We need a small trigger spray head for travel and salon bottles: hair products, sun care, light cleaners, all water-thin, some with alcohol or a little oil. Customers find full-size heads too big and the small push-down ones tiring. Plan on 5 million a year. Each pull should give a fine mist of 0.22 to 0.3 ml with no drip afterwards, and a new bottle should spray within six pulls. An ordinary pull shouldn't need more than 30 N at the middle of the lever or move its tip more than 25 mm. People grab these hard, so 30 N near the tip must do no damage, locked or fully pulled, in a 40 °C bathroom too. It has to lock for shipping, and it mustn't leak lying on its side, locked or not.

It goes on 24/410 necks, with a right-hand thread of 3.175 mm pitch. The standard closure thread is 24.0 to 24.2 mm at the root and 22.0 to 22.2 at the crest. The neck's bore is at least 13 mm. The sealing face, before tightening, belongs 13.6 to 15.4 mm above the closure's bottom edge, and fillers tighten to 2 N m. They push in their own 3.2 mm dip tube. For the cartons, keep the head within 80 mm front to back and 80 mm above the closure's bottom edge. Without the tube it should weigh under 18 g.

We're a plastics moulder with an automatic assembly line. Our moulds only pull straight, so we can't unscrew a core, and the line has no glue or welding.

The designer's answer:

**What a pull has to do**

A mist without drips needs pressure from the first drop to the last, so the outlet must stay shut until about 4 bar and close sharply below that. I take 6 bar as the highest pressure in a fast pull. The other load is the hard grab: 30 N near the lever's tip, against a locked pump or one at the end of its stroke.

**Fitting a pump into 80 mm**

A pump laid flat in the head would fit, but its inlet, outlet and vent would run across the bore, and each needs its own side core. An upright pump lets liquid run straight through and the main cores pull along one axis. Standing above the neck, it would add the 29 mm from inlet valve to flange to a head that is already 69 mm high: 98 mm, too tall. So the pump hangs inside the bottle's neck.

The neck then limits the bore. At 11 mm, with 1 mm walls, the barrel would fill the 13 mm neck. At 6 mm, even 0.22 ml needs a 7.8 mm stroke, and the lever's tip would move about 31 mm. I choose 9 mm and 4.2 mm: 63.6 mm² × 4.2 mm = 0.27 ml. The barrel is 11.2 mm across and clears the neck by 0.9 mm a side.

**Pressure before spray**

A plain ball at the outlet would open at almost no pressure and dribble at both ends of the stroke. Instead the piston is the outlet valve. It slides on the stem, and a spring holds its hub on the head of a poppet snapped into the stem. Pressure acts on the ring between bore and hub: 18.3 N / 43 mm² = 4.3 bar. In a pull, lip drag helps to lift the piston: with the 7 N estimated below, it opens at (18.3 − 7) / 43 = 2.6 bar, which is too early. The piston then lifts up to 0.8 mm, and liquid passes up through the poppet's slotted shank into the stem.

The piston is LDPE, soft enough to seal with lips only 0.05 mm oversize on the radius. Poppet and stem are acetal, for a smooth seat and a springy snap. The inlet is a 3 mm glass ball on a 90° cone.

Trapped air may never reach 4.3 bar. So the piston lands on a step in the housing after 4.2 mm while the stem goes on for 0.4 mm. That lifts the piston off its seat and lets the air out. It also happens in every full pull, so the last drops may dribble.

**Getting the finger below 30 N**

At the end of the stroke the stem needs about 51 N: 27 N of pressure at 4.3 bar, 16.7 N from the return spring and an estimated 7 N of lip drag. A push button would pass all of that to the finger. I hinge the lever 18.3 mm behind the pump and pull on a blade ahead of it. A rounded fin presses on the actuator, 16.5 mm from the hinge at rest and 19.9 mm at full stroke. At mid-blade the finger's arm is about 41 mm, so it pulls 51 × 19.9 / 41 = 25 N, before friction at the fin. The lever swings 14.4° and its tip moves about 19 mm.

One stainless spring in the housing returns both pump and lever. It gives 7.2 N at rest, against an estimated 4 to 5 N of friction.

**Letting air in without letting liquid out**

Air must replace each dose. It runs down beside the stem and through a 1 mm hole above the piston. At rest the stem's shoulder presses on an EPDM ring and a plug fills the ring's hole, which keeps this path shut for the first millimetre of travel.

That decides the lock. A shut-off at the nozzle would leave the stem free: before priming the cylinder holds only air, and a knock could push the stem past that millimetre. So I block the stem itself. An acetal sleeve turns 55° in a tower on the frame and puts a ledge 0.1 mm under two lugs on the actuator. In the open position two keyways let the lugs pass.

Locked, 30 N near the tip has an arm of about 60 mm and puts 30 × 60 / 16.5 = 109 N on the lugs. They bear on roughly 5.6 mm², so about 20 MPa, which is high for PP lugs at 40 °C and needs a test, and larger lugs if they yield. The sleeve passes this to the tower, and the pump is spared.

**Holding the head down**

At full stroke the same grab puts about 90 N on the stem, and the hinge pulls the frame up with nearly 80 N. The frame snaps over the housing's neck, and its band catches 0.7 mm a side under a bead. With 0.5 mm the catch would start to crush at an estimated 23 N in a 40 °C bathroom, 7 N too early. The deeper catch makes the frame harder to snap on, and the collar's hole is 18.4 mm across to let the band stretch. Two keys stop the frame from turning with the lock. The collar is captive between the housing's flange and the frame, and turns freely.

**A lever with a hole in it**

The nozzle sticks out through a window in the lever's back, just where the lever bends most. A 1.2 mm channel keeps the mass down, but its cheeks would be free to splay there. They are about 1.6 mm thick beside the window, and a hidden cross rib ties them under its lower lip.

**Making the mist**

An acetal insert sits against a post in the nozzle. Three tangential grooves, 0.4 mm square, feed a swirl chamber and a 0.4 mm orifice. At 4.3 bar and an assumed discharge coefficient of 0.4, 0.126 mm² × 29 m/s × 0.4 gives 1.5 ml/s, so a dose takes about 0.2 s.

**Moulds that only pull straight**

At 5 million a year every plastic piece comes from a multi-cavity injection mould. Housing, collar, frame, actuator, nozzle and lever are PP, which resists these products and flexes in snaps. Bores taper along their pull, and shallow undercuts strip off their cores.

The collar pays most for this. A full thread is about 1 mm deep and needs an unscrewing core. I make it 0.72 mm deep, over two turns, so that it can be pushed off.

With no glue, stem, actuator, nozzle and insert are pressed together with 0.1 mm interference on the diameter, and each joint has a 0.1 mm bead in a groove. The springs are coiled from stainless wire, the EPDM ring and foam gasket are die cut, and the ball is bought.

**Order of assembly**

1. Put the valve spring and piston on the stem and snap in the poppet.
2. Drop the ball and return spring into the housing, then the stem group, then the seal ring.
3. Drop on the collar, snap on the frame over the keys, and snap the lock sleeve into the tower.
4. Join actuator, nozzle and insert. Press them onto the stem with the lugs in the keyways, so that the poppet backs the stem on the housing's ribs, and swing the nozzle to the front.
5. Pass the lever's window over the nozzle and snap its eyes onto the pins.
6. Push the gasket up under the flange.

**Check against the brief**

- Dose: met by calculation, 0.27 ml. Mist, drip and priming within six pulls: to be tested, once the valve spring is raised to about 18.3 + 7 = 25 N to offset the drag. If the stroke's end dribbles, the 0.4 mm must shrink.
- Pull: not shown. To the 25 N at 4.3 bar, the fin's friction adds 51 × 0.25 × 8.3 / 41 = 2.6 N, with an assumed coefficient of 0.25. That makes about 28 N, close to the limit. A fast pull that reaches 6 bar needs about 30 N without friction and 33 N with it, which is over. The return spring needs a lower rate; then to be tested.
- Tip travel: met, 19 mm.
- 30 N near the tip: not shown for the lever and the frame's catch, the rest to be tested. I estimate that the lever holds 44 N, but only 31 N when warm, which is a thin margin. With 0.5 mm a side, the frame's catch would bear on 21 mm² and start to crush at 39 N, or 33 N at the worst tolerances; I have no separate figure for it warm, but it is PP like the lever, and the same loss would leave 33 × 31 / 44 = 23 N. At 0.7 mm a side it bears on 29 mm², 1.4 times as much, so it should hold 23 × 1.4 = 32 N warm, also a thin margin. Before release, the lever needs thicker cheeks and the catch a wider bead, and both must pass this grab at 40 °C.
- Leaks on its side: to be tested. Locked, the stem moves 0.1 mm and the vent stays shut.
- Thread: pitch and root met, **crest missed**. The crest is 22.6 to 22.7 mm. The root runs from 24.15 to 24.05 mm, which leaves moulding 0.05 mm each way, to be measured; with twice the taper in the bore it would run from 24.2 to 24.0 mm and leave moulding nothing. On the smallest neck the overlap is about 0.4 mm a side. Tightening to 2 N m pulls with about 400 N, or 7 MPa on the thread; to be tested. For the crest, would you buy in a collar made on an unscrewing core, or accept this one if it holds the torque?
- Sealing face: met, 15.2 mm. Neck bore: met. Dip tube: met, a 3.0 mm socket grips it.
- Size: met, 72 mm long and 69 mm above the collar's edge.
- Mass: estimated at 15.6 g, so met; to be weighed.
- Straight-pull moulds and no glue: met by the processes chosen. Volume: cavities and cycle times are still to be worked out.

The model doesn't have a thread of full depth; that waits for your answer on the collar.

Other weak spots: EPDM swells in oil, so oily sun products need a soak test. The collar's 3 mm roof and the actuator's thick leg may sink. The lock sleeve is held by a catch of only 0.2 mm a side.

design.py (build123d, millimetres) builds the pieces and their assembly, and ends with product, the parts list, where each made piece names the folder of its shop programs. Its other words: bodies: what moves as one, the first standing still; joins: how the copies of a body hold; joints: a tree, each at 0 in the pose drawn; after: joints that move first; holds_by: the pair that keeps a setting, or hand, or load; flexible: thin and springy; stops: copies that meet at the end of a range; followers: pushed along until they touch; springs: their two ends; order: each copy with the way it comes from, and how far; show: about six seconds of the product at work; stands: false if it is held, hung or bolted down; yearly: how many are made in a year; spec: the ratings, loads, sizes and flows of such a product; turn: leaves its place by turning.

FILE: design.py
"""Mini trigger sprayer for a 24/410 neck: a lever works an upright mist pump, and a twist sleeve locks it."""
import math

from build123d import *


WALL = 1.2
PLAY = 0.2  # between moulded pieces that move
PRESS = 0.1  # interference of the pressed joints, on the diameter
RING = 0.1  # each pressed joint has a bead this high, which snaps into a groove as deep

# Collar, with a right-hand thread for a 24/410 neck (SPI SP-410, L style). The thread starts above the neck's bead.
RIM_Z, COLLAR_H, COLLAR_R, COLLAR_TOP_R, COLLAR_ROUND = 24, 21, 13.95, 13.65, 2.2
COLLAR_HOLE_R, MOUTH_R, ROOF_R = 9.2, 12.11, 12  # the bore is 24.1 across at the neck's thread
CREST_W, FLANK, PITCH, TURNS, THREAD_Z = 0.8, 30, 3.175, 2, 6.6
THREAD_DEPTH = 0.72  # as deep as PP strips off a core; one that is unscrewed has 1.0
GASKET_Z, GASKET_R, GASKET_T, GASKET_GRIP = RIM_Z + 15.2, 11, 1.5, 0.35

# Housing
TAIL_R, TAIL_TOP_R, TAIL_H, WELL_R = 2.6, 2.95, 21.8, 2.15
SOCKET_R, SOCKET_H, INLET_R = 1.5, 8, 0.8  # grips a 3.2 mm dip tube, which the filler cuts to suit the bottle
BALL_D, BALL_Z, BALL_LIFT, NIB_R, SPRING_Z = 3, 13.3, 0.8, 1.35, 16
THROAT_Z = BALL_Z - BALL_D / math.sqrt(2) + INLET_R  # foot of the ball's 90 degree seat
BORE_R, BORE_Z, BORE_H, BORE_DRAFT, BARREL_R, SUMP_R, STOP_RIBS = 4.5, 28.2, 11, 0.1, 5.6, 3.9, 6
FLANGE_Z, FLANGE_R, FLANGE_T = GASKET_Z + GASKET_T, 10.9, 1.3
NECK_R, NECK_Z, BEAD_R, BEAD_Z, BAND_R, KEY_W, KEY_H = 6.35, 45.6, 7.1, 44.2, 8.5, 2, 1.1
VENT_D, VENT_Z = 1, 38.6
SEAL_T, SEAL_SQUEEZE, SEAL_BITE, SEAL_HOLE_R = 1.5, 0.3, 0.2, 2.95  # 40 Shore A

# Plunger. The piston bottoms after STROKE; the stem goes on by PRIME, which opens the outlet and lets trapped air out,
# until the poppet's head lands on the housing's ribs.
STROKE, PRIME, VALVE_LIFT = 4.2, 0.4, 0.8
TRAVEL = STROKE + PRIME
SEAT_Z, HEAD_R, HEAD_T, SPIGOT_H, PORT_H = 33.2, 3.5, 1, 2.5, 0.5
SHANK_R, SHANK_L, EYE_W, EYE_L, BRIDGE_W, BARB, BARB_Z = 1.15, 12, 0.7, 10, 1.2, 0.4, 5.5
PISTON_H, PISTON_WEB, HUB_T, HUB_PRESS, PILOT_R = 3.1, 0.9, 0.55, 0.04, 2.76
LIP_H, LIP_L, LIP_TIP, LIP_ROOT, LIP_PRESS = 1.7, 1.3, 0.55, 0.65, 0.05
STEM_Z, STEM_TOP_Z, STEM_FOOT_R, STEM_R, STEM_TIP_R, STEM_RING_Z = SEAT_Z + PORT_H, 63, 2, 2.65, 2.55, 60.5
SHOULDER_R, SHOULDER_Z, PLUG_R, PLUG_H = 3.9, NECK_Z - SEAL_SQUEEZE + SEAL_BITE - WALL, 3.1, 0.5
RETURN_SPRING = dict(wire=0.6, outer=4, active_coils=14, free_length=19.7, fitted_length=SEAT_Z - HEAD_T - SPRING_Z)
VALVE_SPRING = dict(wire=0.9, outer=7.4, active_coils=4, free_length=11.5, fitted_length=SHOULDER_Z - SEAT_Z - PISTON_H)

# Frame, with heights from its deck
DECK_Z, CAP_R, CAP_H, CAP_ROUND = 48, 10.9, 2.7, 2
TOWER_R, TOWER_H = 6.7, 10.2
TOWER_BORE_R, CATCH_R, CATCH_H, GUIDE_R, GUIDE_H = 5.15, 5.42, 1.5, 3.6, 3.5
STOP_ARC, STOP_H, DETENT_AT, DETENT_R, DETENT_FLARE = 15, 2.6, 4.25, 1, 0.3
PIVOT_X, PIVOT_Z, PIN_D, ARM_W, EAR_R = 18.3, 74.6, 3.4, 6, 4.1
ARM_BACK = [(9.3, -1), (9.6, 3), (10.5, 6.1), (12, 9.3), (14.2, 12.5), (17.3, 15.6), (20.1, 17.8), (22, 20.3)]
ARM_TOP = [(12.8, 24.4), (10.4, 21.5), (8.4, 20.2), (7, 20.1), (5.9, 20.5)]
FRONT_POCKET = [(4, 10.2, 18.8), (11.2, 10.3, 18.7), (13, 13, 18.65), (15.8, 15.9, 18.6), (18.2, 17.8, 18.55)]  # x, from z, to z
TOP_POCKETS = [[(32, 13.8, 17.5), (19.8, 14.1, 17.35)], [(32, 19.1, 21.2), (22.5, 19.25, 21)]]  # z, from x, to x
POCKET_W, BOSS_R = 3.2, 2.6

# Lock sleeve, with heights from the tower's top and angles from its tab
LOCKED_AT, LOCK_TURN = 235, 55  # open, the tab points forward
SLEEVE_R, SLEEVE_BORE_R, SLEEVE_H = 6.25, 5.2, 11.8
TAB_REACH, TAB_T, TAB_H, TAB_FLARE = 11.8, 1.6, 6.8, 0.9
SLOT_W, LAND_ARC, LAND_DROP = 2.2, 66, 0.7
ARROW_X, ARROW_Z, ARROW_L, ARROW_HEAD, ARROW_H = 5.4, 6.6, 2.2, 0.6, 0.1
SKIRT_R, SKIRT_H, BARB_R, LEDGE_H, KEYWAY_W = 4.95, TOWER_H - PLAY, CATCH_R - 0.05, 1.3, 3.8
RAMP_L, RAMP_H = 0.6, 0.35

# Actuator, nozzle and insert
LEG_R, NOZZLE_Z = 3.8, 83.7
FOOT_Z, LEG_BORE, GUSSET_H = DECK_Z + GUIDE_H + TRAVEL + PLAY, (1.6, 1.4), 7.5
LUG_W, LUG_H, LUG_R, LUG_GAP, LUG_LEAD = KEYWAY_W - 2 * PLAY, 2.6, 4.95, 0.1, 0.25
SPOUT_X, SPOUT_L, SPOUT_R, SPOUT_TIP_R, SPOUT_BORE, SPOUT_RING_AT = -5.5, 15.5, 2.95, 2.65, (1.1, 1.35), 2.5
SPOUT_RING_R = SPOUT_R - (SPOUT_R - SPOUT_TIP_R) * SPOUT_RING_AT / SPOUT_L
NOZZLE_X, TIP_R, TIP_L, GRIP_R, GRIP_END_R, RIBS, GROOVE_R = -27.9, 3.6, 4.9, 3.9, 4.6, 30, 0.33
KEEL_Z, KEEL_R, KEEL_ARC = 3.7, 4.15, 24
INSERT_R, INSERT_SUNK, ORIFICE_D = 2.4, 0.1, 0.4
INSERT_L, INSERT_FLOOR, INSERT_RING_Z = 4.2, 1.1, 3.2
WEB_Z, POST_R, CUP_R, FEED_R, SWIRL_R, SWIRL_W = 5, 1.2, 1.6, 0.45, 0.6, 0.4

# Trigger, from its pivot. A row of BACK is x and z of the back's centre line, and its radius across.
HALF_W, TIP_HALF_W, TAPER_X, TIP_X, TIP_ROUND, EDGE_ROUND = 7.6, 4.1, -36, -65.5, 3.5, 0.6
SIDE_DRAFT, SEAM_TILT, SEAM_STEP, EYE_D = 1, 1.7, 0.1, PIN_D + 0.3
BACK = [(12, -14, 22), (8.4, -7, 22), (5.9, 0, 22), (2.9, 6.4, 19), (-2.6, 12, 14.5), (-9.7, 16.1, 11.2), (-17.5, 18.1, 9.5),
        (-25.4, 17.7, 9.3), (-33.1, 14.9, 9.4), (-39.6, 9.6, 10), (-44, 3.2, 10.5), (-47, -3.7, 10.5), (-49.7, -9.9, 10.5),
        (-52.9, -15.8, 10.2), (-56.8, -21.4, 10), (-61, -26.6, 10), (-65.3, -30.9, 10), (-71, -34, 10)]
BLADE_EDGE = [(-72, -34.6), (-66, -34.6), (-60.5, -32.9), (-54.3, -28.6), (-48.5, -22.8), (-42.9, -14.8), (-37, -6.5),
              (-31.1, -1.5), (-24.5, 0.7)]
LOBE = [BLADE_EDGE[-1], (-20.8, -0.5), (-17.2, 0.4)]
EYE_EDGE = [LOBE[-1], (-12, -0.5), (-7.6, -2.6), (-0.3, -5.3), (3.5, -3.9), (4.9, -0.2)]
WINDOW_X, WINDOW_L, WINDOW_W, WINDOW_ROUNDS, WINDOW_EDGE, LIP_R = -40.4, 18.6, 10.4, (4.8, 3), 0.3, GRIP_R + 0.35
FIN_X, FIN_R, FIN_FRONT, FIN_REAR, STAY_Y, STAY_T = -16.5, 3, 1, 0.25, 1.8, 0.8
BRACE_X, BRACE_Y, BRACE_Z, BRACE_T, BRACE_END, BRACE_FADE = -41.2, 6.1, -11, 0.7, -22.5, 10
FIN_Z = NOZZLE_Z + LEG_R + FIN_R - PIVOT_Z
PULL = math.degrees(math.atan2(FIN_Z, -FIN_X) - math.asin((FIN_Z - TRAVEL) / math.hypot(FIN_X, FIN_Z)))

UP = (Align.CENTER, Align.CENTER, Align.MIN)


def section(*points):
    """A face in the XZ plane through (r, z) points."""
    return Face(Wire.make_polygon([(r, 0, z) for r, z in points]))


def sector(inner_r, outer_r, z, height, middle, arc):
    """Part of a ring about z."""
    face = section((inner_r, z), (outer_r, z), (outer_r, z + height), (inner_r, z + height))
    return Solid.revolve(face, arc, Axis.Z).rotate(Axis.Z, middle - arc / 2)


def rims(part, radius, z):
    """The circular edges of that radius at that height."""
    return [e for e in part.edges().filter_by(GeomType.CIRCLE) if abs(e.radius - radius) + abs(e.arc_center.Z - z) < 0.01]


def bulge(r, z):
    """Points of a bead or its groove on a seat of radius r, upward."""
    return (r, z - 0.5), (r + RING, z - 0.15), (r + RING, z + 0.15), (r, z + 0.5)


def ring(outer_r, inner_r, height):
    with BuildPart() as part:
        Cylinder(outer_r, height, align=UP)
        Hole(inner_r)
    return part.part


def spring(wire, outer, fitted_length, **_):
    return ring(outer / 2, outer / 2 - wire, fitted_length)


def make_gasket():
    return ring(GASKET_R, BARREL_R - GASKET_GRIP, GASKET_T)


def make_seal_ring():
    return ring(NECK_R, SEAL_HOLE_R, SEAL_T)


def make_return_spring():
    return spring(**RETURN_SPRING)


def make_valve_spring():
    return spring(**VALVE_SPRING)


def make_ball():
    with BuildPart() as ball:
        Sphere(BALL_D / 2)
    return ball.part


def make_collar():
    roof_z, depth = FLANGE_Z + FLANGE_T - RIM_Z, THREAD_DEPTH + 0.1
    lean, base = (ROOF_R - MOUTH_R) / roof_z, CREST_W / 2 + depth * math.tan(math.radians(FLANK))
    with BuildPart() as collar:
        revolve(section((MOUTH_R, 0), (COLLAR_R, 0), (COLLAR_TOP_R, COLLAR_H), (COLLAR_HOLE_R, COLLAR_H), (COLLAR_HOLE_R + 0.05, roof_z), (ROOF_R, roof_z)))
        fillet(rims(collar, COLLAR_TOP_R, COLLAR_H), COLLAR_ROUND)
        fillet(rims(collar, ROOF_R, roof_z), 0.7)
        fillet(rims(collar, COLLAR_R, 0), 0.3)
        for z in (THREAD_Z + k * PITCH for k in range(TURNS)):  # each turn of the thread follows the bore's draft
            r = MOUTH_R + lean * z - THREAD_DEPTH
            ridge = section((r + depth, z - base), (r + depth, z + base), (r, z + CREST_W / 2), (r + 0.05, z - CREST_W / 2))
            add(Solid.sweep(ridge, Wire([Edge.make_helix(PITCH, PITCH, r, (0, 0, z), angle=math.degrees(math.atan(lean)))]), is_frenet=True))
    return collar.part


def make_housing():
    flange_top, seat_top, stop_z = FLANGE_Z + FLANGE_T, THROAT_Z + WELL_R - INLET_R, SEAT_Z - HEAD_T - TRAVEL
    nib_z, rib_r = BALL_Z + BALL_LIFT + math.sqrt(BALL_D ** 2 / 4 - NIB_R ** 2), (BALL_D + PLAY) / 2
    with BuildPart() as housing:
        with BuildSketch(Plane.XY.offset(TAIL_H)):  # ribs that stop the poppet and keep the spring upright
            with PolarLocations(SUMP_R, STOP_RIBS):
                Rectangle(SUMP_R, 1.1)
        extrude(amount=stop_z - TAIL_H, taper=0.6)
        revolve(section((WELL_R + 0.07, TAIL_H + 0.4), (SUMP_R + 0.2, TAIL_H + 2.6), (SUMP_R + 0.2, stop_z), (WELL_R + 0.3, stop_z),
                        (WELL_R + 0.13, stop_z - 0.4)), mode=Mode.INTERSECT)
        revolve(section(
            (SOCKET_R + 0.25, 0), (TAIL_R, 0), (TAIL_TOP_R, TAIL_H), (BARREL_R - 0.5, TAIL_H + 2.6), (BARREL_R - 0.15, BORE_Z - 1),
            (BARREL_R, FLANGE_Z), (FLANGE_R, FLANGE_Z), (FLANGE_R, flange_top), (NECK_R, flange_top), (NECK_R, BEAD_Z),
            (BEAD_R, BEAD_Z), (BEAD_R, BEAD_Z + 0.3), (NECK_R, BEAD_Z + 1), (NECK_R - 0.25, NECK_Z), (NECK_R - 0.9, NECK_Z),
            (NECK_R - WALL, flange_top + 0.5), (BORE_R + 0.2, FLANGE_Z), (BORE_R + BORE_DRAFT, BORE_Z + BORE_H), (BORE_R, BORE_Z),
            (SUMP_R, BORE_Z), (SUMP_R - 0.05, TAIL_H + 2.8), (WELL_R + 0.06, TAIL_H + 0.6), (WELL_R - 0.05, seat_top - 0.05), (INLET_R, THROAT_Z),
            (SOCKET_R - 0.25, THROAT_Z - 0.8), (SOCKET_R - 0.2, SOCKET_H), (SOCKET_R, SOCKET_H), (SOCKET_R + 0.07, 0.6)))
        with BuildSketch(Plane.XZ):  # ribs that guide the ball, cage it with their nibs, and carry the spring
            Polygon((rib_r, seat_top - 0.7), (WELL_R + 0.2, seat_top - 0.7), (WELL_R + 0.2, SPRING_Z), (NIB_R + 0.05, SPRING_Z),
                    (NIB_R, nib_z), (rib_r, nib_z - 0.6), align=None)
        rib = extrude(amount=0.5, both=True, mode=Mode.PRIVATE)
        with PolarLocations(0, 3):
            add(rib)
        with Locations((0, 0, flange_top)):  # keys that keep the frame from turning
            with PolarLocations(BAND_R, 2):
                Box(BAND_R - NECK_R + 0.5, KEY_W, KEY_H, align=(Align.MAX, Align.CENTER, Align.MIN))
        with Locations(Plane((0, 0, VENT_Z), z_dir=(0, 1, 0))):
            Cylinder(VENT_D / 2, NECK_R, align=UP, mode=Mode.SUBTRACT)
    return housing.part


def make_poppet():
    """The valve's seat. The liquid rises through the eye in its shank, whose sides spring in to let their barbs pass a ledge in the stem.

    The barbs' backs slope a little, and so draw the step tight against the stem's foot."""
    barb_z, spigot_r = PORT_H + BARB_Z, RETURN_SPRING["outer"] / 2 - RETURN_SPRING["wire"] - 0.1
    with BuildPart() as poppet:
        revolve(section((0, 0), (STEM_FOOT_R - PLAY, 0), (STEM_FOOT_R - PLAY, PORT_H), (SHANK_R, PORT_H), (SHANK_R, SHANK_L - 1.2),
                        (SHANK_R - BARB, SHANK_L), (0, SHANK_L)))
        barb = revolve(section((0, -0.03), (SHANK_R - BARB - 0.02, -0.03), (SHANK_R, 0.08), (SHANK_R - BARB - 0.1, 1.6), (0, 1.6)), mode=Mode.PRIVATE)
        with Locations((-BARB, 0, barb_z), (BARB, 0, barb_z)):
            add(barb)
        with Locations((0, 0, PORT_H)):
            Box(EYE_W, 2 * HEAD_R, EYE_L, align=UP, mode=Mode.SUBTRACT)
        with PolarLocations(BRIDGE_W / 2, 2, 90):  # ports in the step, and grooves past the tip
            Box(HEAD_R, EYE_W, SHANK_L, align=(Align.MIN, Align.CENTER, Align.MIN), mode=Mode.SUBTRACT)
        revolve(section((0, 0), (HEAD_R, 0), (HEAD_R, -HEAD_T), (spigot_r, -HEAD_T), (spigot_r - 0.4, -HEAD_T - SPIGOT_H), (0, -HEAD_T - SPIGOT_H)))
    return poppet.part


def make_piston():
    """Two lips press lightly on the bore with their crests, and the hub's free end on the stem; the hub's foot is the outlet valve."""
    low_z, high_z, web_z = BORE_Z + STROKE - SEAT_Z, PISTON_H + LIP_H, PISTON_H - PISTON_WEB
    low_r, high_r = (BORE_R + LIP_PRESS + BORE_DRAFT * (z + SEAT_Z - BORE_Z) / BORE_H for z in (low_z, high_z))
    waist_r, hub_r, land_r = BORE_R - 0.05, STEM_FOOT_R + 0.1, STEM_FOOT_R - HUB_PRESS
    with BuildPart() as piston:
        revolve(section(
            (hub_r, 0), (hub_r + HUB_T, 0), (hub_r + HUB_T + 0.04, web_z - 0.8), (hub_r + PISTON_WEB, web_z),  # hub
            (waist_r - PISTON_WEB, web_z), (waist_r - PISTON_WEB + 0.02, web_z - 0.9),  # skirt
            (waist_r - LIP_ROOT, low_z + LIP_L), (low_r - LIP_TIP, low_z), (low_r - 0.05, low_z), (low_r, low_z + 0.15),  # lower lip
            (waist_r, web_z), (waist_r, PISTON_H),
            (high_r, high_z - 0.15), (high_r - 0.05, high_z), (high_r - LIP_TIP, high_z), (waist_r - LIP_ROOT, high_z - LIP_L),  # upper lip
            (waist_r - LIP_ROOT, PISTON_H), (PILOT_R, PISTON_H), (PILOT_R - 0.02, high_z), (hub_r - 0.02, high_z),  # pilot for the valve spring
            (hub_r - 0.05, PORT_H + 0.9), (land_r, PORT_H + 0.4), (land_r, PORT_H + 0.25)))  # land on the stem
    return piston.part


def make_stem():
    """At rest its plug fills the seal ring's hole, and keeps the bottle's vent shut over the first millimetre of the stroke."""
    step, shoulder, foot, top = PISTON_H + LIP_H + VALVE_LIFT - PORT_H, SHOULDER_Z - STEM_Z, FOOT_Z - STEM_Z, STEM_TOP_Z - STEM_Z
    face, bore_r, ledge_r = shoulder + WALL, SHANK_R + PLAY / 2, SHANK_R + BARB + 0.03
    with BuildPart() as stem:
        revolve(section((bore_r + 0.15, 0), (STEM_FOOT_R - 0.1, 0), (STEM_FOOT_R, 0.15), (STEM_FOOT_R, step), (STEM_R - 0.1, step),
                        (STEM_R - 0.04, shoulder), (SHOULDER_R, shoulder), (SHOULDER_R, face), (PLUG_R, face), (PLUG_R - 0.02, face + PLUG_H),
                        (STEM_R, face + PLUG_H + 1), (STEM_TIP_R, foot), *bulge(STEM_TIP_R, STEM_RING_Z - STEM_Z), (STEM_TIP_R, top - 0.5),
                        (STEM_TIP_R - 0.12, top), (ledge_r + 0.22, top), (ledge_r, BARB_Z), (bore_r, BARB_Z), (bore_r, 0.4)))
    return stem.part


def make_actuator():
    axis_z, seat, seat_r = NOZZLE_Z - FOOT_Z, STEM_TOP_Z - FOOT_Z, STEM_TIP_R - PRESS / 2
    top, root = axis_z + LEG_R, -SPOUT_X
    spout = Plane((0, 0, axis_z), x_dir=(0, 1, 0), z_dir=(-1, 0, 0))
    with BuildPart() as actuator:
        with Locations((0, 0, DECK_Z + TOWER_H + LEDGE_H + LUG_GAP - FOOT_Z)):  # lock lugs, with a lead-in for the ledge
            Box(LUG_W, 2 * LUG_R + 1, LUG_H, align=UP)
        chamfer(actuator.edges().filter_by(Axis.Y).group_by(Axis.Z)[0], LUG_LEAD)
        Cylinder(LUG_R, top, align=UP, mode=Mode.INTERSECT)
        Cylinder(LEG_R, top, align=UP)
        chamfer(rims(actuator, LEG_R, 0) + rims(actuator, LEG_R, top), 0.3)
        revolve(spout * section((0, 0), (LEG_R - 0.4, 0), (LEG_R - 0.4, root), (SPOUT_R, root),
                                *bulge(SPOUT_RING_R, root + SPOUT_RING_AT), (SPOUT_TIP_R, root + SPOUT_L), (0, root + SPOUT_L)),
                Axis(spout.origin, spout.z_dir))
        with BuildSketch(Plane.XZ):  # gusset in the elbow
            Polygon((SPOUT_X, axis_z), (SPOUT_X, axis_z - LEG_R), (PLAY - LEG_R, axis_z - GUSSET_H), (0, axis_z), align=None)
        extrude(amount=WALL, both=True)
        with Locations(spout):
            Cone(*SPOUT_BORE, root + SPOUT_L, align=UP, mode=Mode.SUBTRACT)
        revolve(section((0, 0), (seat_r + 0.25, 0), (seat_r, 0.6), *bulge(seat_r, STEM_RING_Z - FOOT_Z), (seat_r, seat),
                        (LEG_BORE[0], seat), (LEG_BORE[1], top - 1.6), (0, top - 1.6)), mode=Mode.SUBTRACT)
    return actuator.part

def make_nozzle():
    """Along z, from its face to its rear."""
    length, post_z, root_r, tip_r = SPOUT_X - NOZZLE_X, INSERT_SUNK + INSERT_FLOOR, SPOUT_R - PRESS / 2, SPOUT_TIP_R - PRESS / 2
    slant = math.degrees(math.atan2(GRIP_END_R - GRIP_R, length - TIP_L))
    with BuildPart() as nozzle:
        revolve(section((0, post_z), (POST_R, post_z), (POST_R + 0.05, WEB_Z), (INSERT_R - 0.1, WEB_Z),
                        *bulge(INSERT_R, INSERT_SUNK + INSERT_RING_Z)[::-1], (INSERT_R, post_z), (INSERT_R + 0.06, 0), (TIP_R, 0),
                        (TIP_R + 0.06, TIP_L - 0.4), (GRIP_R, TIP_L), (GRIP_END_R, length), (root_r, length),
                        *bulge(SPOUT_RING_R - PRESS / 2, length - SPOUT_RING_AT)[::-1], (tip_r, length - SPOUT_L),
                        (tip_r - 0.15, WEB_Z + WALL), (0, WEB_Z + WALL)))
        fillet(rims(nozzle, TIP_R, 0), 0.5)
        with PolarLocations(0, RIBS):
            with Locations(Pos(GRIP_R + 0.1, 0, TIP_L) * Rot(0, slant, 0) * Pos(0, 0, -0.5)):
                Cylinder(GROOVE_R, length, align=UP, mode=Mode.SUBTRACT)
        keel = section((TIP_R - 0.3, KEEL_Z), (KEEL_R, KEEL_Z), (GRIP_END_R + 0.05, length), (TIP_R, length))
        revolve(keel.rotate(Axis.Z, -KEEL_ARC / 2), revolution_arc=KEEL_ARC)  # the trigger's lip comes up against this keel
        with Locations((0, 0, WEB_Z)):  # feed holes round the post
            with PolarLocations((POST_R + INSERT_R) / 2, 2):
                Cone(FEED_R, FEED_R + 0.07, WALL, align=UP, mode=Mode.SUBTRACT)
    return nozzle.part


def make_insert():
    seat_r = INSERT_R + PRESS / 2
    with BuildPart() as insert:
        revolve(section((ORIFICE_D / 2, 0), (seat_r, 0), *bulge(seat_r, INSERT_RING_Z), (INSERT_R - 0.1, INSERT_L),
                        (CUP_R + 0.03, INSERT_L), (CUP_R, INSERT_FLOOR), (ORIFICE_D / 2, INSERT_FLOOR)))
        with BuildSketch(Plane.XY.offset(INSERT_FLOOR)):  # swirl chamber and its three tangential grooves
            Circle(SWIRL_R)
            with PolarLocations(SWIRL_R - SWIRL_W / 2 - 0.02, 3):
                Rectangle(SWIRL_W, CUP_R, align=(Align.CENTER, Align.MIN))
            Circle(CUP_R, mode=Mode.INTERSECT)
        extrude(amount=-SWIRL_W, mode=Mode.SUBTRACT)
    return insert.part


def arm_pockets():
    """The hinge arm's hollows: one open to the front, and two open to the top, with a web between them that ties the pins."""
    pockets = []
    for plane, rows in [(Plane.YZ, FRONT_POCKET), *((Plane.XY.rotated((0, 0, -90)), rows) for rows in TOP_POCKETS)]:
        with BuildPart() as pocket:
            for at, start, end in rows:
                with BuildSketch(plane.offset(at)):
                    with Locations((0, (start + end) / 2)):
                        Rectangle(POCKET_W - 0.025 * abs(at - rows[0][0]), end - start)
            loft(ruled=True)
        pockets.append(pocket.part)
    return pockets


def hinge_arm():
    pivot, front = Vector(PIVOT_X, PIVOT_Z - DECK_Z), ARM_TOP[-1][0]
    with BuildPart() as arm:
        with BuildSketch(Plane.XZ):
            with BuildLine():
                ear = CenterArc(pivot, EAR_R, 0, 212)
                Spline(*ARM_BACK, ear @ 0, tangents=[(0, 1), (0, 1)])
                Line(ear @ 1, ARM_TOP[0])
                Spline(*ARM_TOP)
                Polyline(ARM_TOP[-1], (front, ARM_BACK[0][1]), ARM_BACK[0])
            make_face()
        extrude(amount=ARM_W / 2, both=True)
        fillet([e for f in arm.faces().filter_by(Axis.Y) for e in f.edges().filter_by(GeomType.LINE, reverse=True)], 0.5)
        with Locations((0, 0, TOWER_H)):  # room for the lock sleeve
            Cylinder(SLEEVE_R + PLAY, SLEEVE_H, align=UP, mode=Mode.SUBTRACT)
        add(arm_pockets(), mode=Mode.SUBTRACT)
        for side in (-1, 1):
            with Locations(Plane((pivot.X, side * ARM_W / 2, pivot.Y), z_dir=(0, side, 0))):
                Cone(BOSS_R, EYE_D / 2 + 0.35, HALF_W - WALL - PLAY - ARM_W / 2, align=UP)
                Cylinder(PIN_D / 2, HALF_W - ARM_W / 2, align=UP)
        with BuildSketch(Plane.YZ.offset(pivot.X)):  # bevels that spread the trigger's eyes
            with Locations((0, pivot.Y)):
                Polygon((HALF_W, 0), (HALF_W, 2), (HALF_W - WALL, 2), align=None)
            mirror(about=Plane.YZ)
        extrude(amount=PIN_D, both=True, mode=Mode.SUBTRACT)
    return arm.part


def make_frame():
    roof, bead, flange = NECK_Z + SEAL_T - SEAL_SQUEEZE - DECK_Z, BEAD_Z - DECK_Z, FLANGE_Z + FLANGE_T - DECK_Z
    foot, catch_z = flange + PLAY / 2, TOWER_H - CATCH_H
    with BuildPart() as frame:
        revolve(section((0, roof), (NECK_R + 0.02, roof), (NECK_R + 0.07, foot + 0.8), (BEAD_R - 0.1, foot), (BAND_R - 0.1, foot), (BAND_R, roof),
                        (CAP_R - 2, roof), (CAP_R - WALL, roof - 0.8), (CAP_R - WALL, -CAP_H), (CAP_R, -CAP_H), (CAP_R, 0), (TOWER_R, 0),
                        (TOWER_R, TOWER_H - 0.7), (SLEEVE_R + 0.05, TOWER_H), (0, TOWER_H)))
        fillet(rims(frame, CAP_R, 0), CAP_ROUND)
        add(hinge_arm())
        with Locations((0, 0, bead)):  # this slot leaves a band that snaps under the housing's bead
            Box(2 * BEAD_R + PLAY, 2 * CAP_R, -CAP_H - bead, align=UP, mode=Mode.SUBTRACT)
        with Locations((0, 0, foot)):  # notches for the housing's keys, under the band's two posts
            Box(2 * CAP_R, KEY_W + PLAY / 2, KEY_H, align=UP, mode=Mode.SUBTRACT)
        revolve(section((0, 0), (TOWER_BORE_R - 0.05, 0), (TOWER_BORE_R + 0.02, catch_z - 2), (CATCH_R, catch_z - 0.9), (CATCH_R, catch_z - 0.35),
                        (TOWER_BORE_R + 0.02, catch_z), (TOWER_BORE_R + 0.03, TOWER_H - 0.6), (CATCH_R, TOWER_H), (0, TOWER_H)), mode=Mode.SUBTRACT)
        for side in (0, 180):  # the lock's end stops, and a flared detent groove for each of its two settings
            add(sector(GUIDE_R - PLAY, TOWER_BORE_R + PLAY, 0, STOP_H, side + LOCKED_AT + 90 - LOCK_TURN / 2, STOP_ARC))
            with PolarLocations(DETENT_AT - DETENT_FLARE, 2, side + LOCKED_AT - LOCK_TURN, 2 * LOCK_TURN):
                Cone(DETENT_R + DETENT_FLARE + 0.03, DETENT_R + DETENT_FLARE + 0.15, TOWER_H, align=UP, mode=Mode.SUBTRACT)
        Cone(GUIDE_R + 0.05, GUIDE_R, GUIDE_H, align=UP)  # the stem's guide
        with Locations((0, 0, roof)):
            Cone(STEM_R + PLAY, STEM_R + 0.15, GUIDE_H - roof, align=UP, mode=Mode.SUBTRACT)
    return frame.part


def make_lock_sleeve():
    bore_r, barb_z = LEG_R + PLAY, -CATCH_H - 0.5
    with BuildPart() as sleeve:
        with BuildSketch(Plane.XZ):
            Polygon((SLEEVE_BORE_R + 0.1, 0), (TOWER_R, 0), (TAB_REACH, -TAB_FLARE), (TAB_REACH, TAB_H + TAB_FLARE), (SLEEVE_R, TAB_H),
                    (SLEEVE_BORE_R + 0.1, TAB_H), align=None)
        extrude(amount=TAB_T / 2, both=True)
        fillet(sleeve.faces().sort_by(Axis.X)[-1].edges(), 0.4)
        with Locations((0, 0, -SKIRT_H)):  # detent nibs on the split skirt
            with PolarLocations(DETENT_AT, 2):
                Cylinder(DETENT_R, GUIDE_H, align=UP)
            Cylinder(DETENT_AT, GUIDE_H, align=UP, mode=Mode.SUBTRACT)
        with BuildSketch(Plane.XZ):  # the arrow that points the way to open
            with Locations((ARROW_X, ARROW_Z)):
                Rectangle(ARROW_L, ARROW_HEAD / 3, align=(Align.MAX, Align.CENTER))
                RegularPolygon(ARROW_HEAD / 2, 3)
        arrow = extrude(amount=-TOWER_R, mode=Mode.PRIVATE)
        add(arrow & ring(SLEEVE_R + ARROW_H, SLEEVE_R - 0.3, SLEEVE_H))
        revolve(section((bore_r + 0.12, -SKIRT_H), (SKIRT_R, -SKIRT_H), (SKIRT_R, barb_z - 1.8), (BARB_R, barb_z - 0.3), (BARB_R, barb_z),
                        (SKIRT_R, barb_z + 0.1), (SKIRT_R, 0), (SLEEVE_R, 0), (SLEEVE_R - 0.05, SLEEVE_H - 0.5), (SLEEVE_R - 0.3, SLEEVE_H),
                        (SLEEVE_BORE_R + 0.05, SLEEVE_H), (SLEEVE_BORE_R - 0.07, LEDGE_H), (bore_r, LEDGE_H)))
        with BuildSketch(Plane.XY.offset(-SKIRT_H)):  # keyways that pass the lugs when open
            Circle(BARB_R + 0.1)
            Rectangle(KEYWAY_W, 2 * SLEEVE_R, mode=Mode.INTERSECT)
        extrude(amount=SKIRT_H, mode=Mode.SUBTRACT)
        with BuildSketch(Plane.XZ):  # through the ledge they end in ramps, which lift the lugs as the lock shuts
            Polygon((0, 0), (KEYWAY_W / 2, 0), (KEYWAY_W / 2, LEDGE_H - RAMP_H), (KEYWAY_W / 2 + RAMP_L, LEDGE_H), (0, LEDGE_H), align=None)
            mirror(about=Plane.YZ)
        keyway = extrude(amount=SLEEVE_R, both=True, mode=Mode.PRIVATE)
        add(keyway & Solid.make_cylinder(SLEEVE_BORE_R - 0.07, LEDGE_H), mode=Mode.SUBTRACT)
        for side in (0, 180):
            add(sector(LEG_R, TOWER_R, -TOWER_H, STOP_H + PLAY, side + 90, LOCK_TURN + STOP_ARC), mode=Mode.SUBTRACT)
            add(sector(LEG_R, TOWER_R, SLEEVE_H - LAND_DROP, LAND_DROP, side + LAND_ARC / 2, LAND_ARC), mode=Mode.SUBTRACT)
        with BuildSketch(Plane.YZ):  # slots in the rim, each rounded off toward the low land
            with BuildLine():
                FilletPolyline((SLOT_W / 2 - 0.1, TAB_H), (SLOT_W / 2, SLEEVE_H - LAND_DROP), (SLOT_W, SLEEVE_H - LAND_DROP), radius=0.9)
                Polyline((SLOT_W, SLEEVE_H - LAND_DROP), (SLOT_W, SLEEVE_H), (-SLOT_W / 2, SLEEVE_H), (0.1 - SLOT_W / 2, TAB_H), (SLOT_W / 2 - 0.1, TAB_H))
            make_face()
        slot = extrude(amount=SLEEVE_R, dir=(1, 0, 0), mode=Mode.PRIVATE)
        with PolarLocations(0, 2):
            add(slot, mode=Mode.SUBTRACT)
    return sleeve.part


def trigger_body(inset):
    """All that lies between the trigger's sides and under its arched back, that far inside its skin."""
    spine = [Vector(x, 0, z) for x, z, _ in BACK]
    arches, half_w, tip = [], HALF_W - inset, (TIP_X + inset, TIP_HALF_W - inset)
    for k, (_, _, radius) in enumerate(BACK):
        at = Plane(spine[k], x_dir=(0, 1, 0), z_dir=spine[min(k + 1, len(BACK) - 1)] - spine[max(k - 1, 0)])
        reach = half_w + 0.7
        drop = radius - math.sqrt((radius - inset) ** 2 - reach ** 2)
        arches.append(Wire([at * Edge.make_three_point_arc((-reach, drop), (0, inset), (reach, drop))]))
    with BuildPart() as body:
        with BuildSketch(Plane.XY.offset(-40)) as plan:
            with BuildLine():
                Polyline((7, 0), (7, half_w), (TAPER_X, half_w))
                TangentArc((TAPER_X, half_w), tip, tangent=(-1, 0))
                Line(tip, (tip[0], 0))
                mirror(about=Plane.XZ)
            make_face()
            fillet(plan.vertices().group_by(Axis.X)[0], TIP_ROUND - inset)
        extrude(amount=60, dir=(0, 0, 1))
        draft(body.faces().filter_by(Axis.Z, reverse=True), Plane.XY, SIDE_DRAFT)
    return max(body.part.split(Shell.make_loft(arches).face(), keep=Keep.ALL), key=lambda solid: solid.volume)


def make_trigger():
    outside, room, tail_z = trigger_body(0), trigger_body(WALL), EYE_EDGE[-1][1]
    with BuildPart() as hollow:
        add(room)
        with Locations((0, 0, tail_z)):  # the back ends at the seam
            Box(10, 2 * (HALF_W - WALL) - PLAY, 8, align=(Align.MIN, Align.CENTER, Align.MAX))
        with BuildSketch(Plane.XZ):  # the fin that presses on the actuator with its rounded foot
            with Locations((FIN_X, FIN_Z)):
                Circle(FIN_R)
                Polygon((-FIN_FRONT, -FIN_R - 1), (FIN_REAR, -FIN_R - 1), (FIN_REAR + 0.06, FIN_R), (-FIN_FRONT - 0.06, FIN_R), align=None, mode=Mode.INTERSECT)
        extrude(amount=HALF_W, both=True, mode=Mode.SUBTRACT)
        with BuildSketch(Plane.XZ.offset(STAY_Y), Plane.XZ.offset(-STAY_Y)):  # two stays behind it
            with Locations((FIN_X, FIN_Z)):
                Polygon((0, 0.3 - FIN_R), (2 * FIN_R, 0.3), (0, FIN_R), align=None)
        extrude(amount=STAY_T / 2, both=True, mode=Mode.SUBTRACT)
        with BuildSketch(Plane.XY.offset(BRACE_Z)):  # a rib ties the cheeks under the window's lip, and thickens them beside the window
            Polygon((BRACE_X - BRACE_T, 0), (BRACE_X, 0), (BRACE_X, BRACE_Y), (BRACE_END, BRACE_Y), (BRACE_END + BRACE_FADE, HALF_W),
                    (BRACE_X - BRACE_T, HALF_W), align=None)
            mirror(about=Plane.XZ)
        extrude(amount=30, taper=-0.6, mode=Mode.SUBTRACT)
    with BuildPart() as trigger:
        add(outside)
        fillet([e for e in trigger.faces().filter_by(GeomType.BSPLINE)[0].edges() if e.center().X < EYE_EDGE[-1][0]], EDGE_ROUND)
        add(hollow.part, mode=Mode.SUBTRACT)
        with BuildSketch(Plane.XZ):
            with BuildLine():
                Spline(*BLADE_EDGE)
                ThreePointArc(*LOBE)
                Spline(*EYE_EDGE)
                Polyline(EYE_EDGE[-1], (12, tail_z), (12, -45), (BLADE_EDGE[0][0], -45), BLADE_EDGE[0])
            make_face()
            Circle(EYE_D / 2)
        extrude(amount=HALF_W + 2, both=True, mode=Mode.SUBTRACT)
        with BuildSketch(Plane.YZ.rotated((0, SEAM_TILT, 0)).offset(10)):  # below the parting seam the cheeks lean inward
            Polygon((HALF_W - SEAM_STEP, 0), (HALF_W - 0.24, -6), (HALF_W + 1, -6), (HALF_W + 1, 0), align=None)
            mirror(about=Plane.YZ)
        extrude(amount=LOBE[0][0] - 11, mode=Mode.SUBTRACT)
        with BuildSketch() as window:
            with Locations((WINDOW_X, 0)):
                Rectangle(WINDOW_L, WINDOW_W, align=(Align.MIN, Align.CENTER))
            fillet(window.vertices().group_by(Axis.X)[0], WINDOW_ROUNDS[0])
            fillet(window.vertices().group_by(Axis.X)[-1], WINDOW_ROUNDS[1])
        extrude(amount=20, mode=Mode.SUBTRACT)
        back = trigger.faces().filter_by(GeomType.BSPLINE).sort_by(SortBy.AREA)[-1]
        fillet(back.inner_wires()[0].edges(), WINDOW_EDGE)
        with Locations(Plane((WINDOW_X, 0, NOZZLE_Z - PIVOT_Z), z_dir=(1, 0, 0))):  # the lip that comes up against the nozzle
            Cylinder(LIP_R, 2 * LIP_R, mode=Mode.SUBTRACT)
    return trigger.part


if __name__ == "__main__":
    nozzle_at = Pos(NOZZLE_X, 0, NOZZLE_Z) * Rot(0, 90, 0)
    assembly = Compound(children=[
        Location() * make_housing(),  # Housing-1
        Pos(0, 0, BALL_Z) * make_ball(),  # Ball-1
        Pos(0, 0, SPRING_Z) * make_return_spring(),  # Return spring-1
        Pos(0, 0, SEAT_Z) * make_poppet(),  # Poppet-1
        Pos(0, 0, SEAT_Z) * make_piston(),  # Piston-1
        Pos(0, 0, SEAT_Z + PISTON_H) * make_valve_spring(),  # Valve spring-1
        Pos(0, 0, STEM_Z) * make_stem(),  # Stem-1
        Pos(0, 0, NECK_Z - SEAL_SQUEEZE) * make_seal_ring(),  # Seal ring-1
        Pos(0, 0, GASKET_Z) * make_gasket(),  # Gasket-1
        Pos(0, 0, RIM_Z) * make_collar(),  # Collar-1
        Pos(0, 0, DECK_Z) * make_frame(),  # Frame-1
        Pos(0, 0, DECK_Z + TOWER_H) * Rot(0, 0, LOCKED_AT) * make_lock_sleeve(),  # Lock sleeve-1
        Pos(0, 0, FOOT_Z) * make_actuator(),  # Actuator-1
        nozzle_at * make_nozzle(),  # Nozzle-1
        nozzle_at * Pos(0, 0, INSERT_SUNK) * make_insert(),  # Insert-1
        Pos(PIVOT_X, 0, PIVOT_Z) * make_trigger(),  # Trigger-1
    ])

BLACK, NATURAL = "#101012 plastic", "white plastic"
ABOVE, BELOW, FRONT = [0, 0, 1], [0, 0, -1], [-1, 0, 0]
OPEN = {"lock": LOCK_TURN}
product = {
    "name": "Mini trigger sprayer",
    "yearly": 5000000,
    "stands": False,
    "pieces": {
        "Housing": {"folder": "housing", "material": "PP", "finish": "clear"},  # natural PP, which is translucent
        "Ball": {"bought": "glass ball 3 mm", "material": "glass", "finish": "clear", "grams": 0.035},
        "Return spring": {"folder": "return_spring", "material": "stainless steel 304", "finish": "stainless steel"},
        "Poppet": {"folder": "poppet", "material": "acetal (POM)", "finish": NATURAL},
        "Piston": {"folder": "piston", "material": "LDPE", "finish": NATURAL, "flexible": True},
        "Valve spring": {"folder": "valve_spring", "material": "stainless steel 304", "finish": "stainless steel"},
        "Stem": {"folder": "stem", "material": "acetal (POM)", "finish": NATURAL},
        "Seal ring": {"folder": "seal_ring", "material": "rubber EPDM", "finish": "black rubber"},
        "Gasket": {"folder": "gasket", "material": "foam", "finish": NATURAL},  # closed-cell PE foam
        "Collar": {"folder": "collar", "material": "PP", "finish": BLACK},
        "Frame": {"folder": "frame", "material": "PP", "finish": BLACK},
        "Lock sleeve": {"folder": "lock_sleeve", "material": "acetal (POM)", "finish": BLACK},
        "Actuator": {"folder": "actuator", "material": "PP", "finish": BLACK},
        "Nozzle": {"folder": "nozzle", "material": "PP", "finish": BLACK},
        "Insert": {"folder": "insert", "material": "acetal (POM)", "finish": "#c9ced4 plastic"},
        "Trigger": {"folder": "trigger", "material": "PP", "finish": BLACK},
    },
    "bodies": {
        "frame": ["Housing-1", "Frame-1"],
        "collar": ["Collar-1"],
        "ball": ["Ball-1"],
        "plunger": ["Stem-1", "Poppet-1", "Actuator-1", "Nozzle-1", "Insert-1", "Valve spring-1"],
        "piston": ["Piston-1"],
        "lock": ["Lock sleeve-1"],
        "trigger": ["Trigger-1"],
    },
    "joins": [
        *[[a, b, how] for a, b in (("Actuator-1", "Stem-1"), ("Nozzle-1", "Actuator-1"), ("Insert-1", "Nozzle-1")) for how in ("snap", "press")],
        ["Gasket-1", "Housing-1", "press"], ["Poppet-1", "Stem-1", "snap"], ["Frame-1", "Housing-1", "snap"],
        ["Ball-1", "Housing-1", "snap"], ["Lock sleeve-1", "Frame-1", "snap"], ["Trigger-1", "Frame-1", "snap"],  # these snap in, and then move
    ],
    "joints": [
        {"name": "collar", "type": "hinge", "on": "frame", "moves": "collar", "at": [0, 0, FLANGE_Z + FLANGE_T], "axis": ABOVE},
        {"name": "lock", "type": "hinge", "on": "frame", "moves": "lock", "at": [0, 0, DECK_Z + TOWER_H], "axis": BELOW,
         "range": [0, LOCK_TURN], "holds_by": ["Lock sleeve-1", "Frame-1"]},
        {"name": "trigger", "type": "hinge", "on": "frame", "moves": "trigger", "at": [PIVOT_X, 0, PIVOT_Z], "axis": [0, -1, 0],
         "range": [0, PULL], "after": OPEN},
        {"name": "plunger", "type": "slide", "on": "frame", "moves": "plunger", "at": [0, 0, DECK_Z], "axis": BELOW,
         "range": [0, TRAVEL], "after": OPEN},
        {"name": "outlet", "type": "slide", "on": "plunger", "moves": "piston", "at": [0, 0, SEAT_Z + PISTON_H / 2], "axis": ABOVE,
         "range": [0, VALVE_LIFT], "holds_by": "load"},  # its spring shuts it; pressure, or the housing's step at the stroke's end, lifts it
        {"name": "inlet", "type": "slide", "on": "frame", "moves": "ball", "at": [0, 0, BALL_Z], "axis": ABOVE,
         "range": [0, BALL_LIFT], "holds_by": "load"},
    ],
    "followers": [{"joint": "plunger", "between": ["Actuator-1", "Trigger-1"], "toward": -1}],
    "stops": [
        {"joint": "plunger", "at": 0, "between": ["Stem-1", "Seal ring-1"]},
        {"joint": "plunger", "at": TRAVEL, "between": ["Poppet-1", "Housing-1"]},
        {"joint": "outlet", "at": 0, "between": ["Piston-1", "Poppet-1"]},
        {"joint": "outlet", "at": VALVE_LIFT, "between": ["Piston-1", "Stem-1"]},
        *[{"joint": "inlet", "at": at, "between": ["Ball-1", "Housing-1"]} for at in (0, BALL_LIFT)],
        *[{"joint": "lock", "at": at, "between": ["Lock sleeve-1", "Frame-1"]} for at in (0, LOCK_TURN)],
    ],

    "springs": [
        {"copy": "Return spring-1", "from": ["frame", [0, 0, SPRING_Z]], "to": ["plunger", [0, 0, SEAT_Z - HEAD_T]]},
        {"copy": "Valve spring-1", "from": ["piston", [0, 0, SEAT_Z + PISTON_H]], "to": ["plunger", [0, 0, SHOULDER_Z]]},
    ],
    "order": [
        {"put": ["Housing-1"]},
        {"put": ["Ball-1"], "from": ABOVE, "travel": 40},
        {"put": ["Return spring-1"], "from": ABOVE, "travel": 40},
        {"group": "plunger", "steps": [
            {"put": ["Stem-1"]},
            {"put": ["Valve spring-1"], "from": BELOW, "travel": 15},
            {"put": ["Piston-1"], "from": BELOW, "travel": 10},
            {"put": ["Poppet-1"], "from": BELOW, "travel": 10}]},
        {"put": ["@plunger"], "from": ABOVE, "travel": 25},
        {"put": ["Seal ring-1"], "from": ABOVE, "travel": 25},
        {"put": ["Collar-1"], "from": ABOVE, "travel": 50},
        {"put": ["Frame-1"], "from": ABOVE, "travel": 30},
        {"put": ["Lock sleeve-1"], "from": ABOVE, "travel": 35},
        {"group": "head", "steps": [
            {"put": ["Actuator-1"]},
            {"put": ["Nozzle-1"], "from": FRONT, "travel": 20},
            {"put": ["Insert-1"], "from": FRONT, "travel": 8}]},
        # The head is pressed home with its lugs in the keyways and the poppet on its stop, and then swung to the front.
        {"put": ["@head"], "turn": {"at": [0, 0, FOOT_Z], "axis": ABOVE, "angle": LOCK_TURN}, "from": ABOVE, "travel": 25},
        {"put": ["Trigger-1"], "turn": {"at": [PIVOT_X + WINDOW_X + 1, 0, NOZZLE_Z - GRIP_R], "axis": [0, -1, 0], "angle": 18},
         "path": [[-12, 0, 0], [0, 0, 70]]},
        {"put": ["Gasket-1"], "from": BELOW, "travel": 45},
    ],
    "show": [
        {"move": {"lock": LOCK_TURN}, "seconds": 1},
        *2 * [{"move": {"trigger": PULL, "outlet": VALVE_LIFT, "inlet": 0}, "seconds": 1},
              {"move": {"trigger": 0, "outlet": 0, "inlet": BALL_LIFT}, "seconds": 1}],
        {"move": {"lock": 0, "inlet": 0}, "seconds": 1},
    ],
    "spec": {
        "size": [72, 28, 93],
        "work": [{"drive": "trigger", "by": "finger", "out": "plunger", "travel": TRAVEL, "newtons": 28}],
        "loads": [{"on": "Trigger-1", "newtons": 30, "way": [0.77, 0, -0.64], "at": [PIVOT_X + BACK[-3][0], 0, PIVOT_Z + BACK[-3][1]]},
                  {"joint": "lock", "newtons": 20},
                  {"in": "Housing-1", "bar": 6}],
        "flows": [{"of": "water", "bar": 6, "in": [0, 0, 1], "out": [NOZZLE_X + INSERT_SUNK + 0.2, 0, NOZZLE_Z], "bore": 0.3,
                   "open": {"inlet": BALL_LIFT, "outlet": VALVE_LIFT}, "shut": {"inlet": 0, "outlet": 0}}],
    },
}
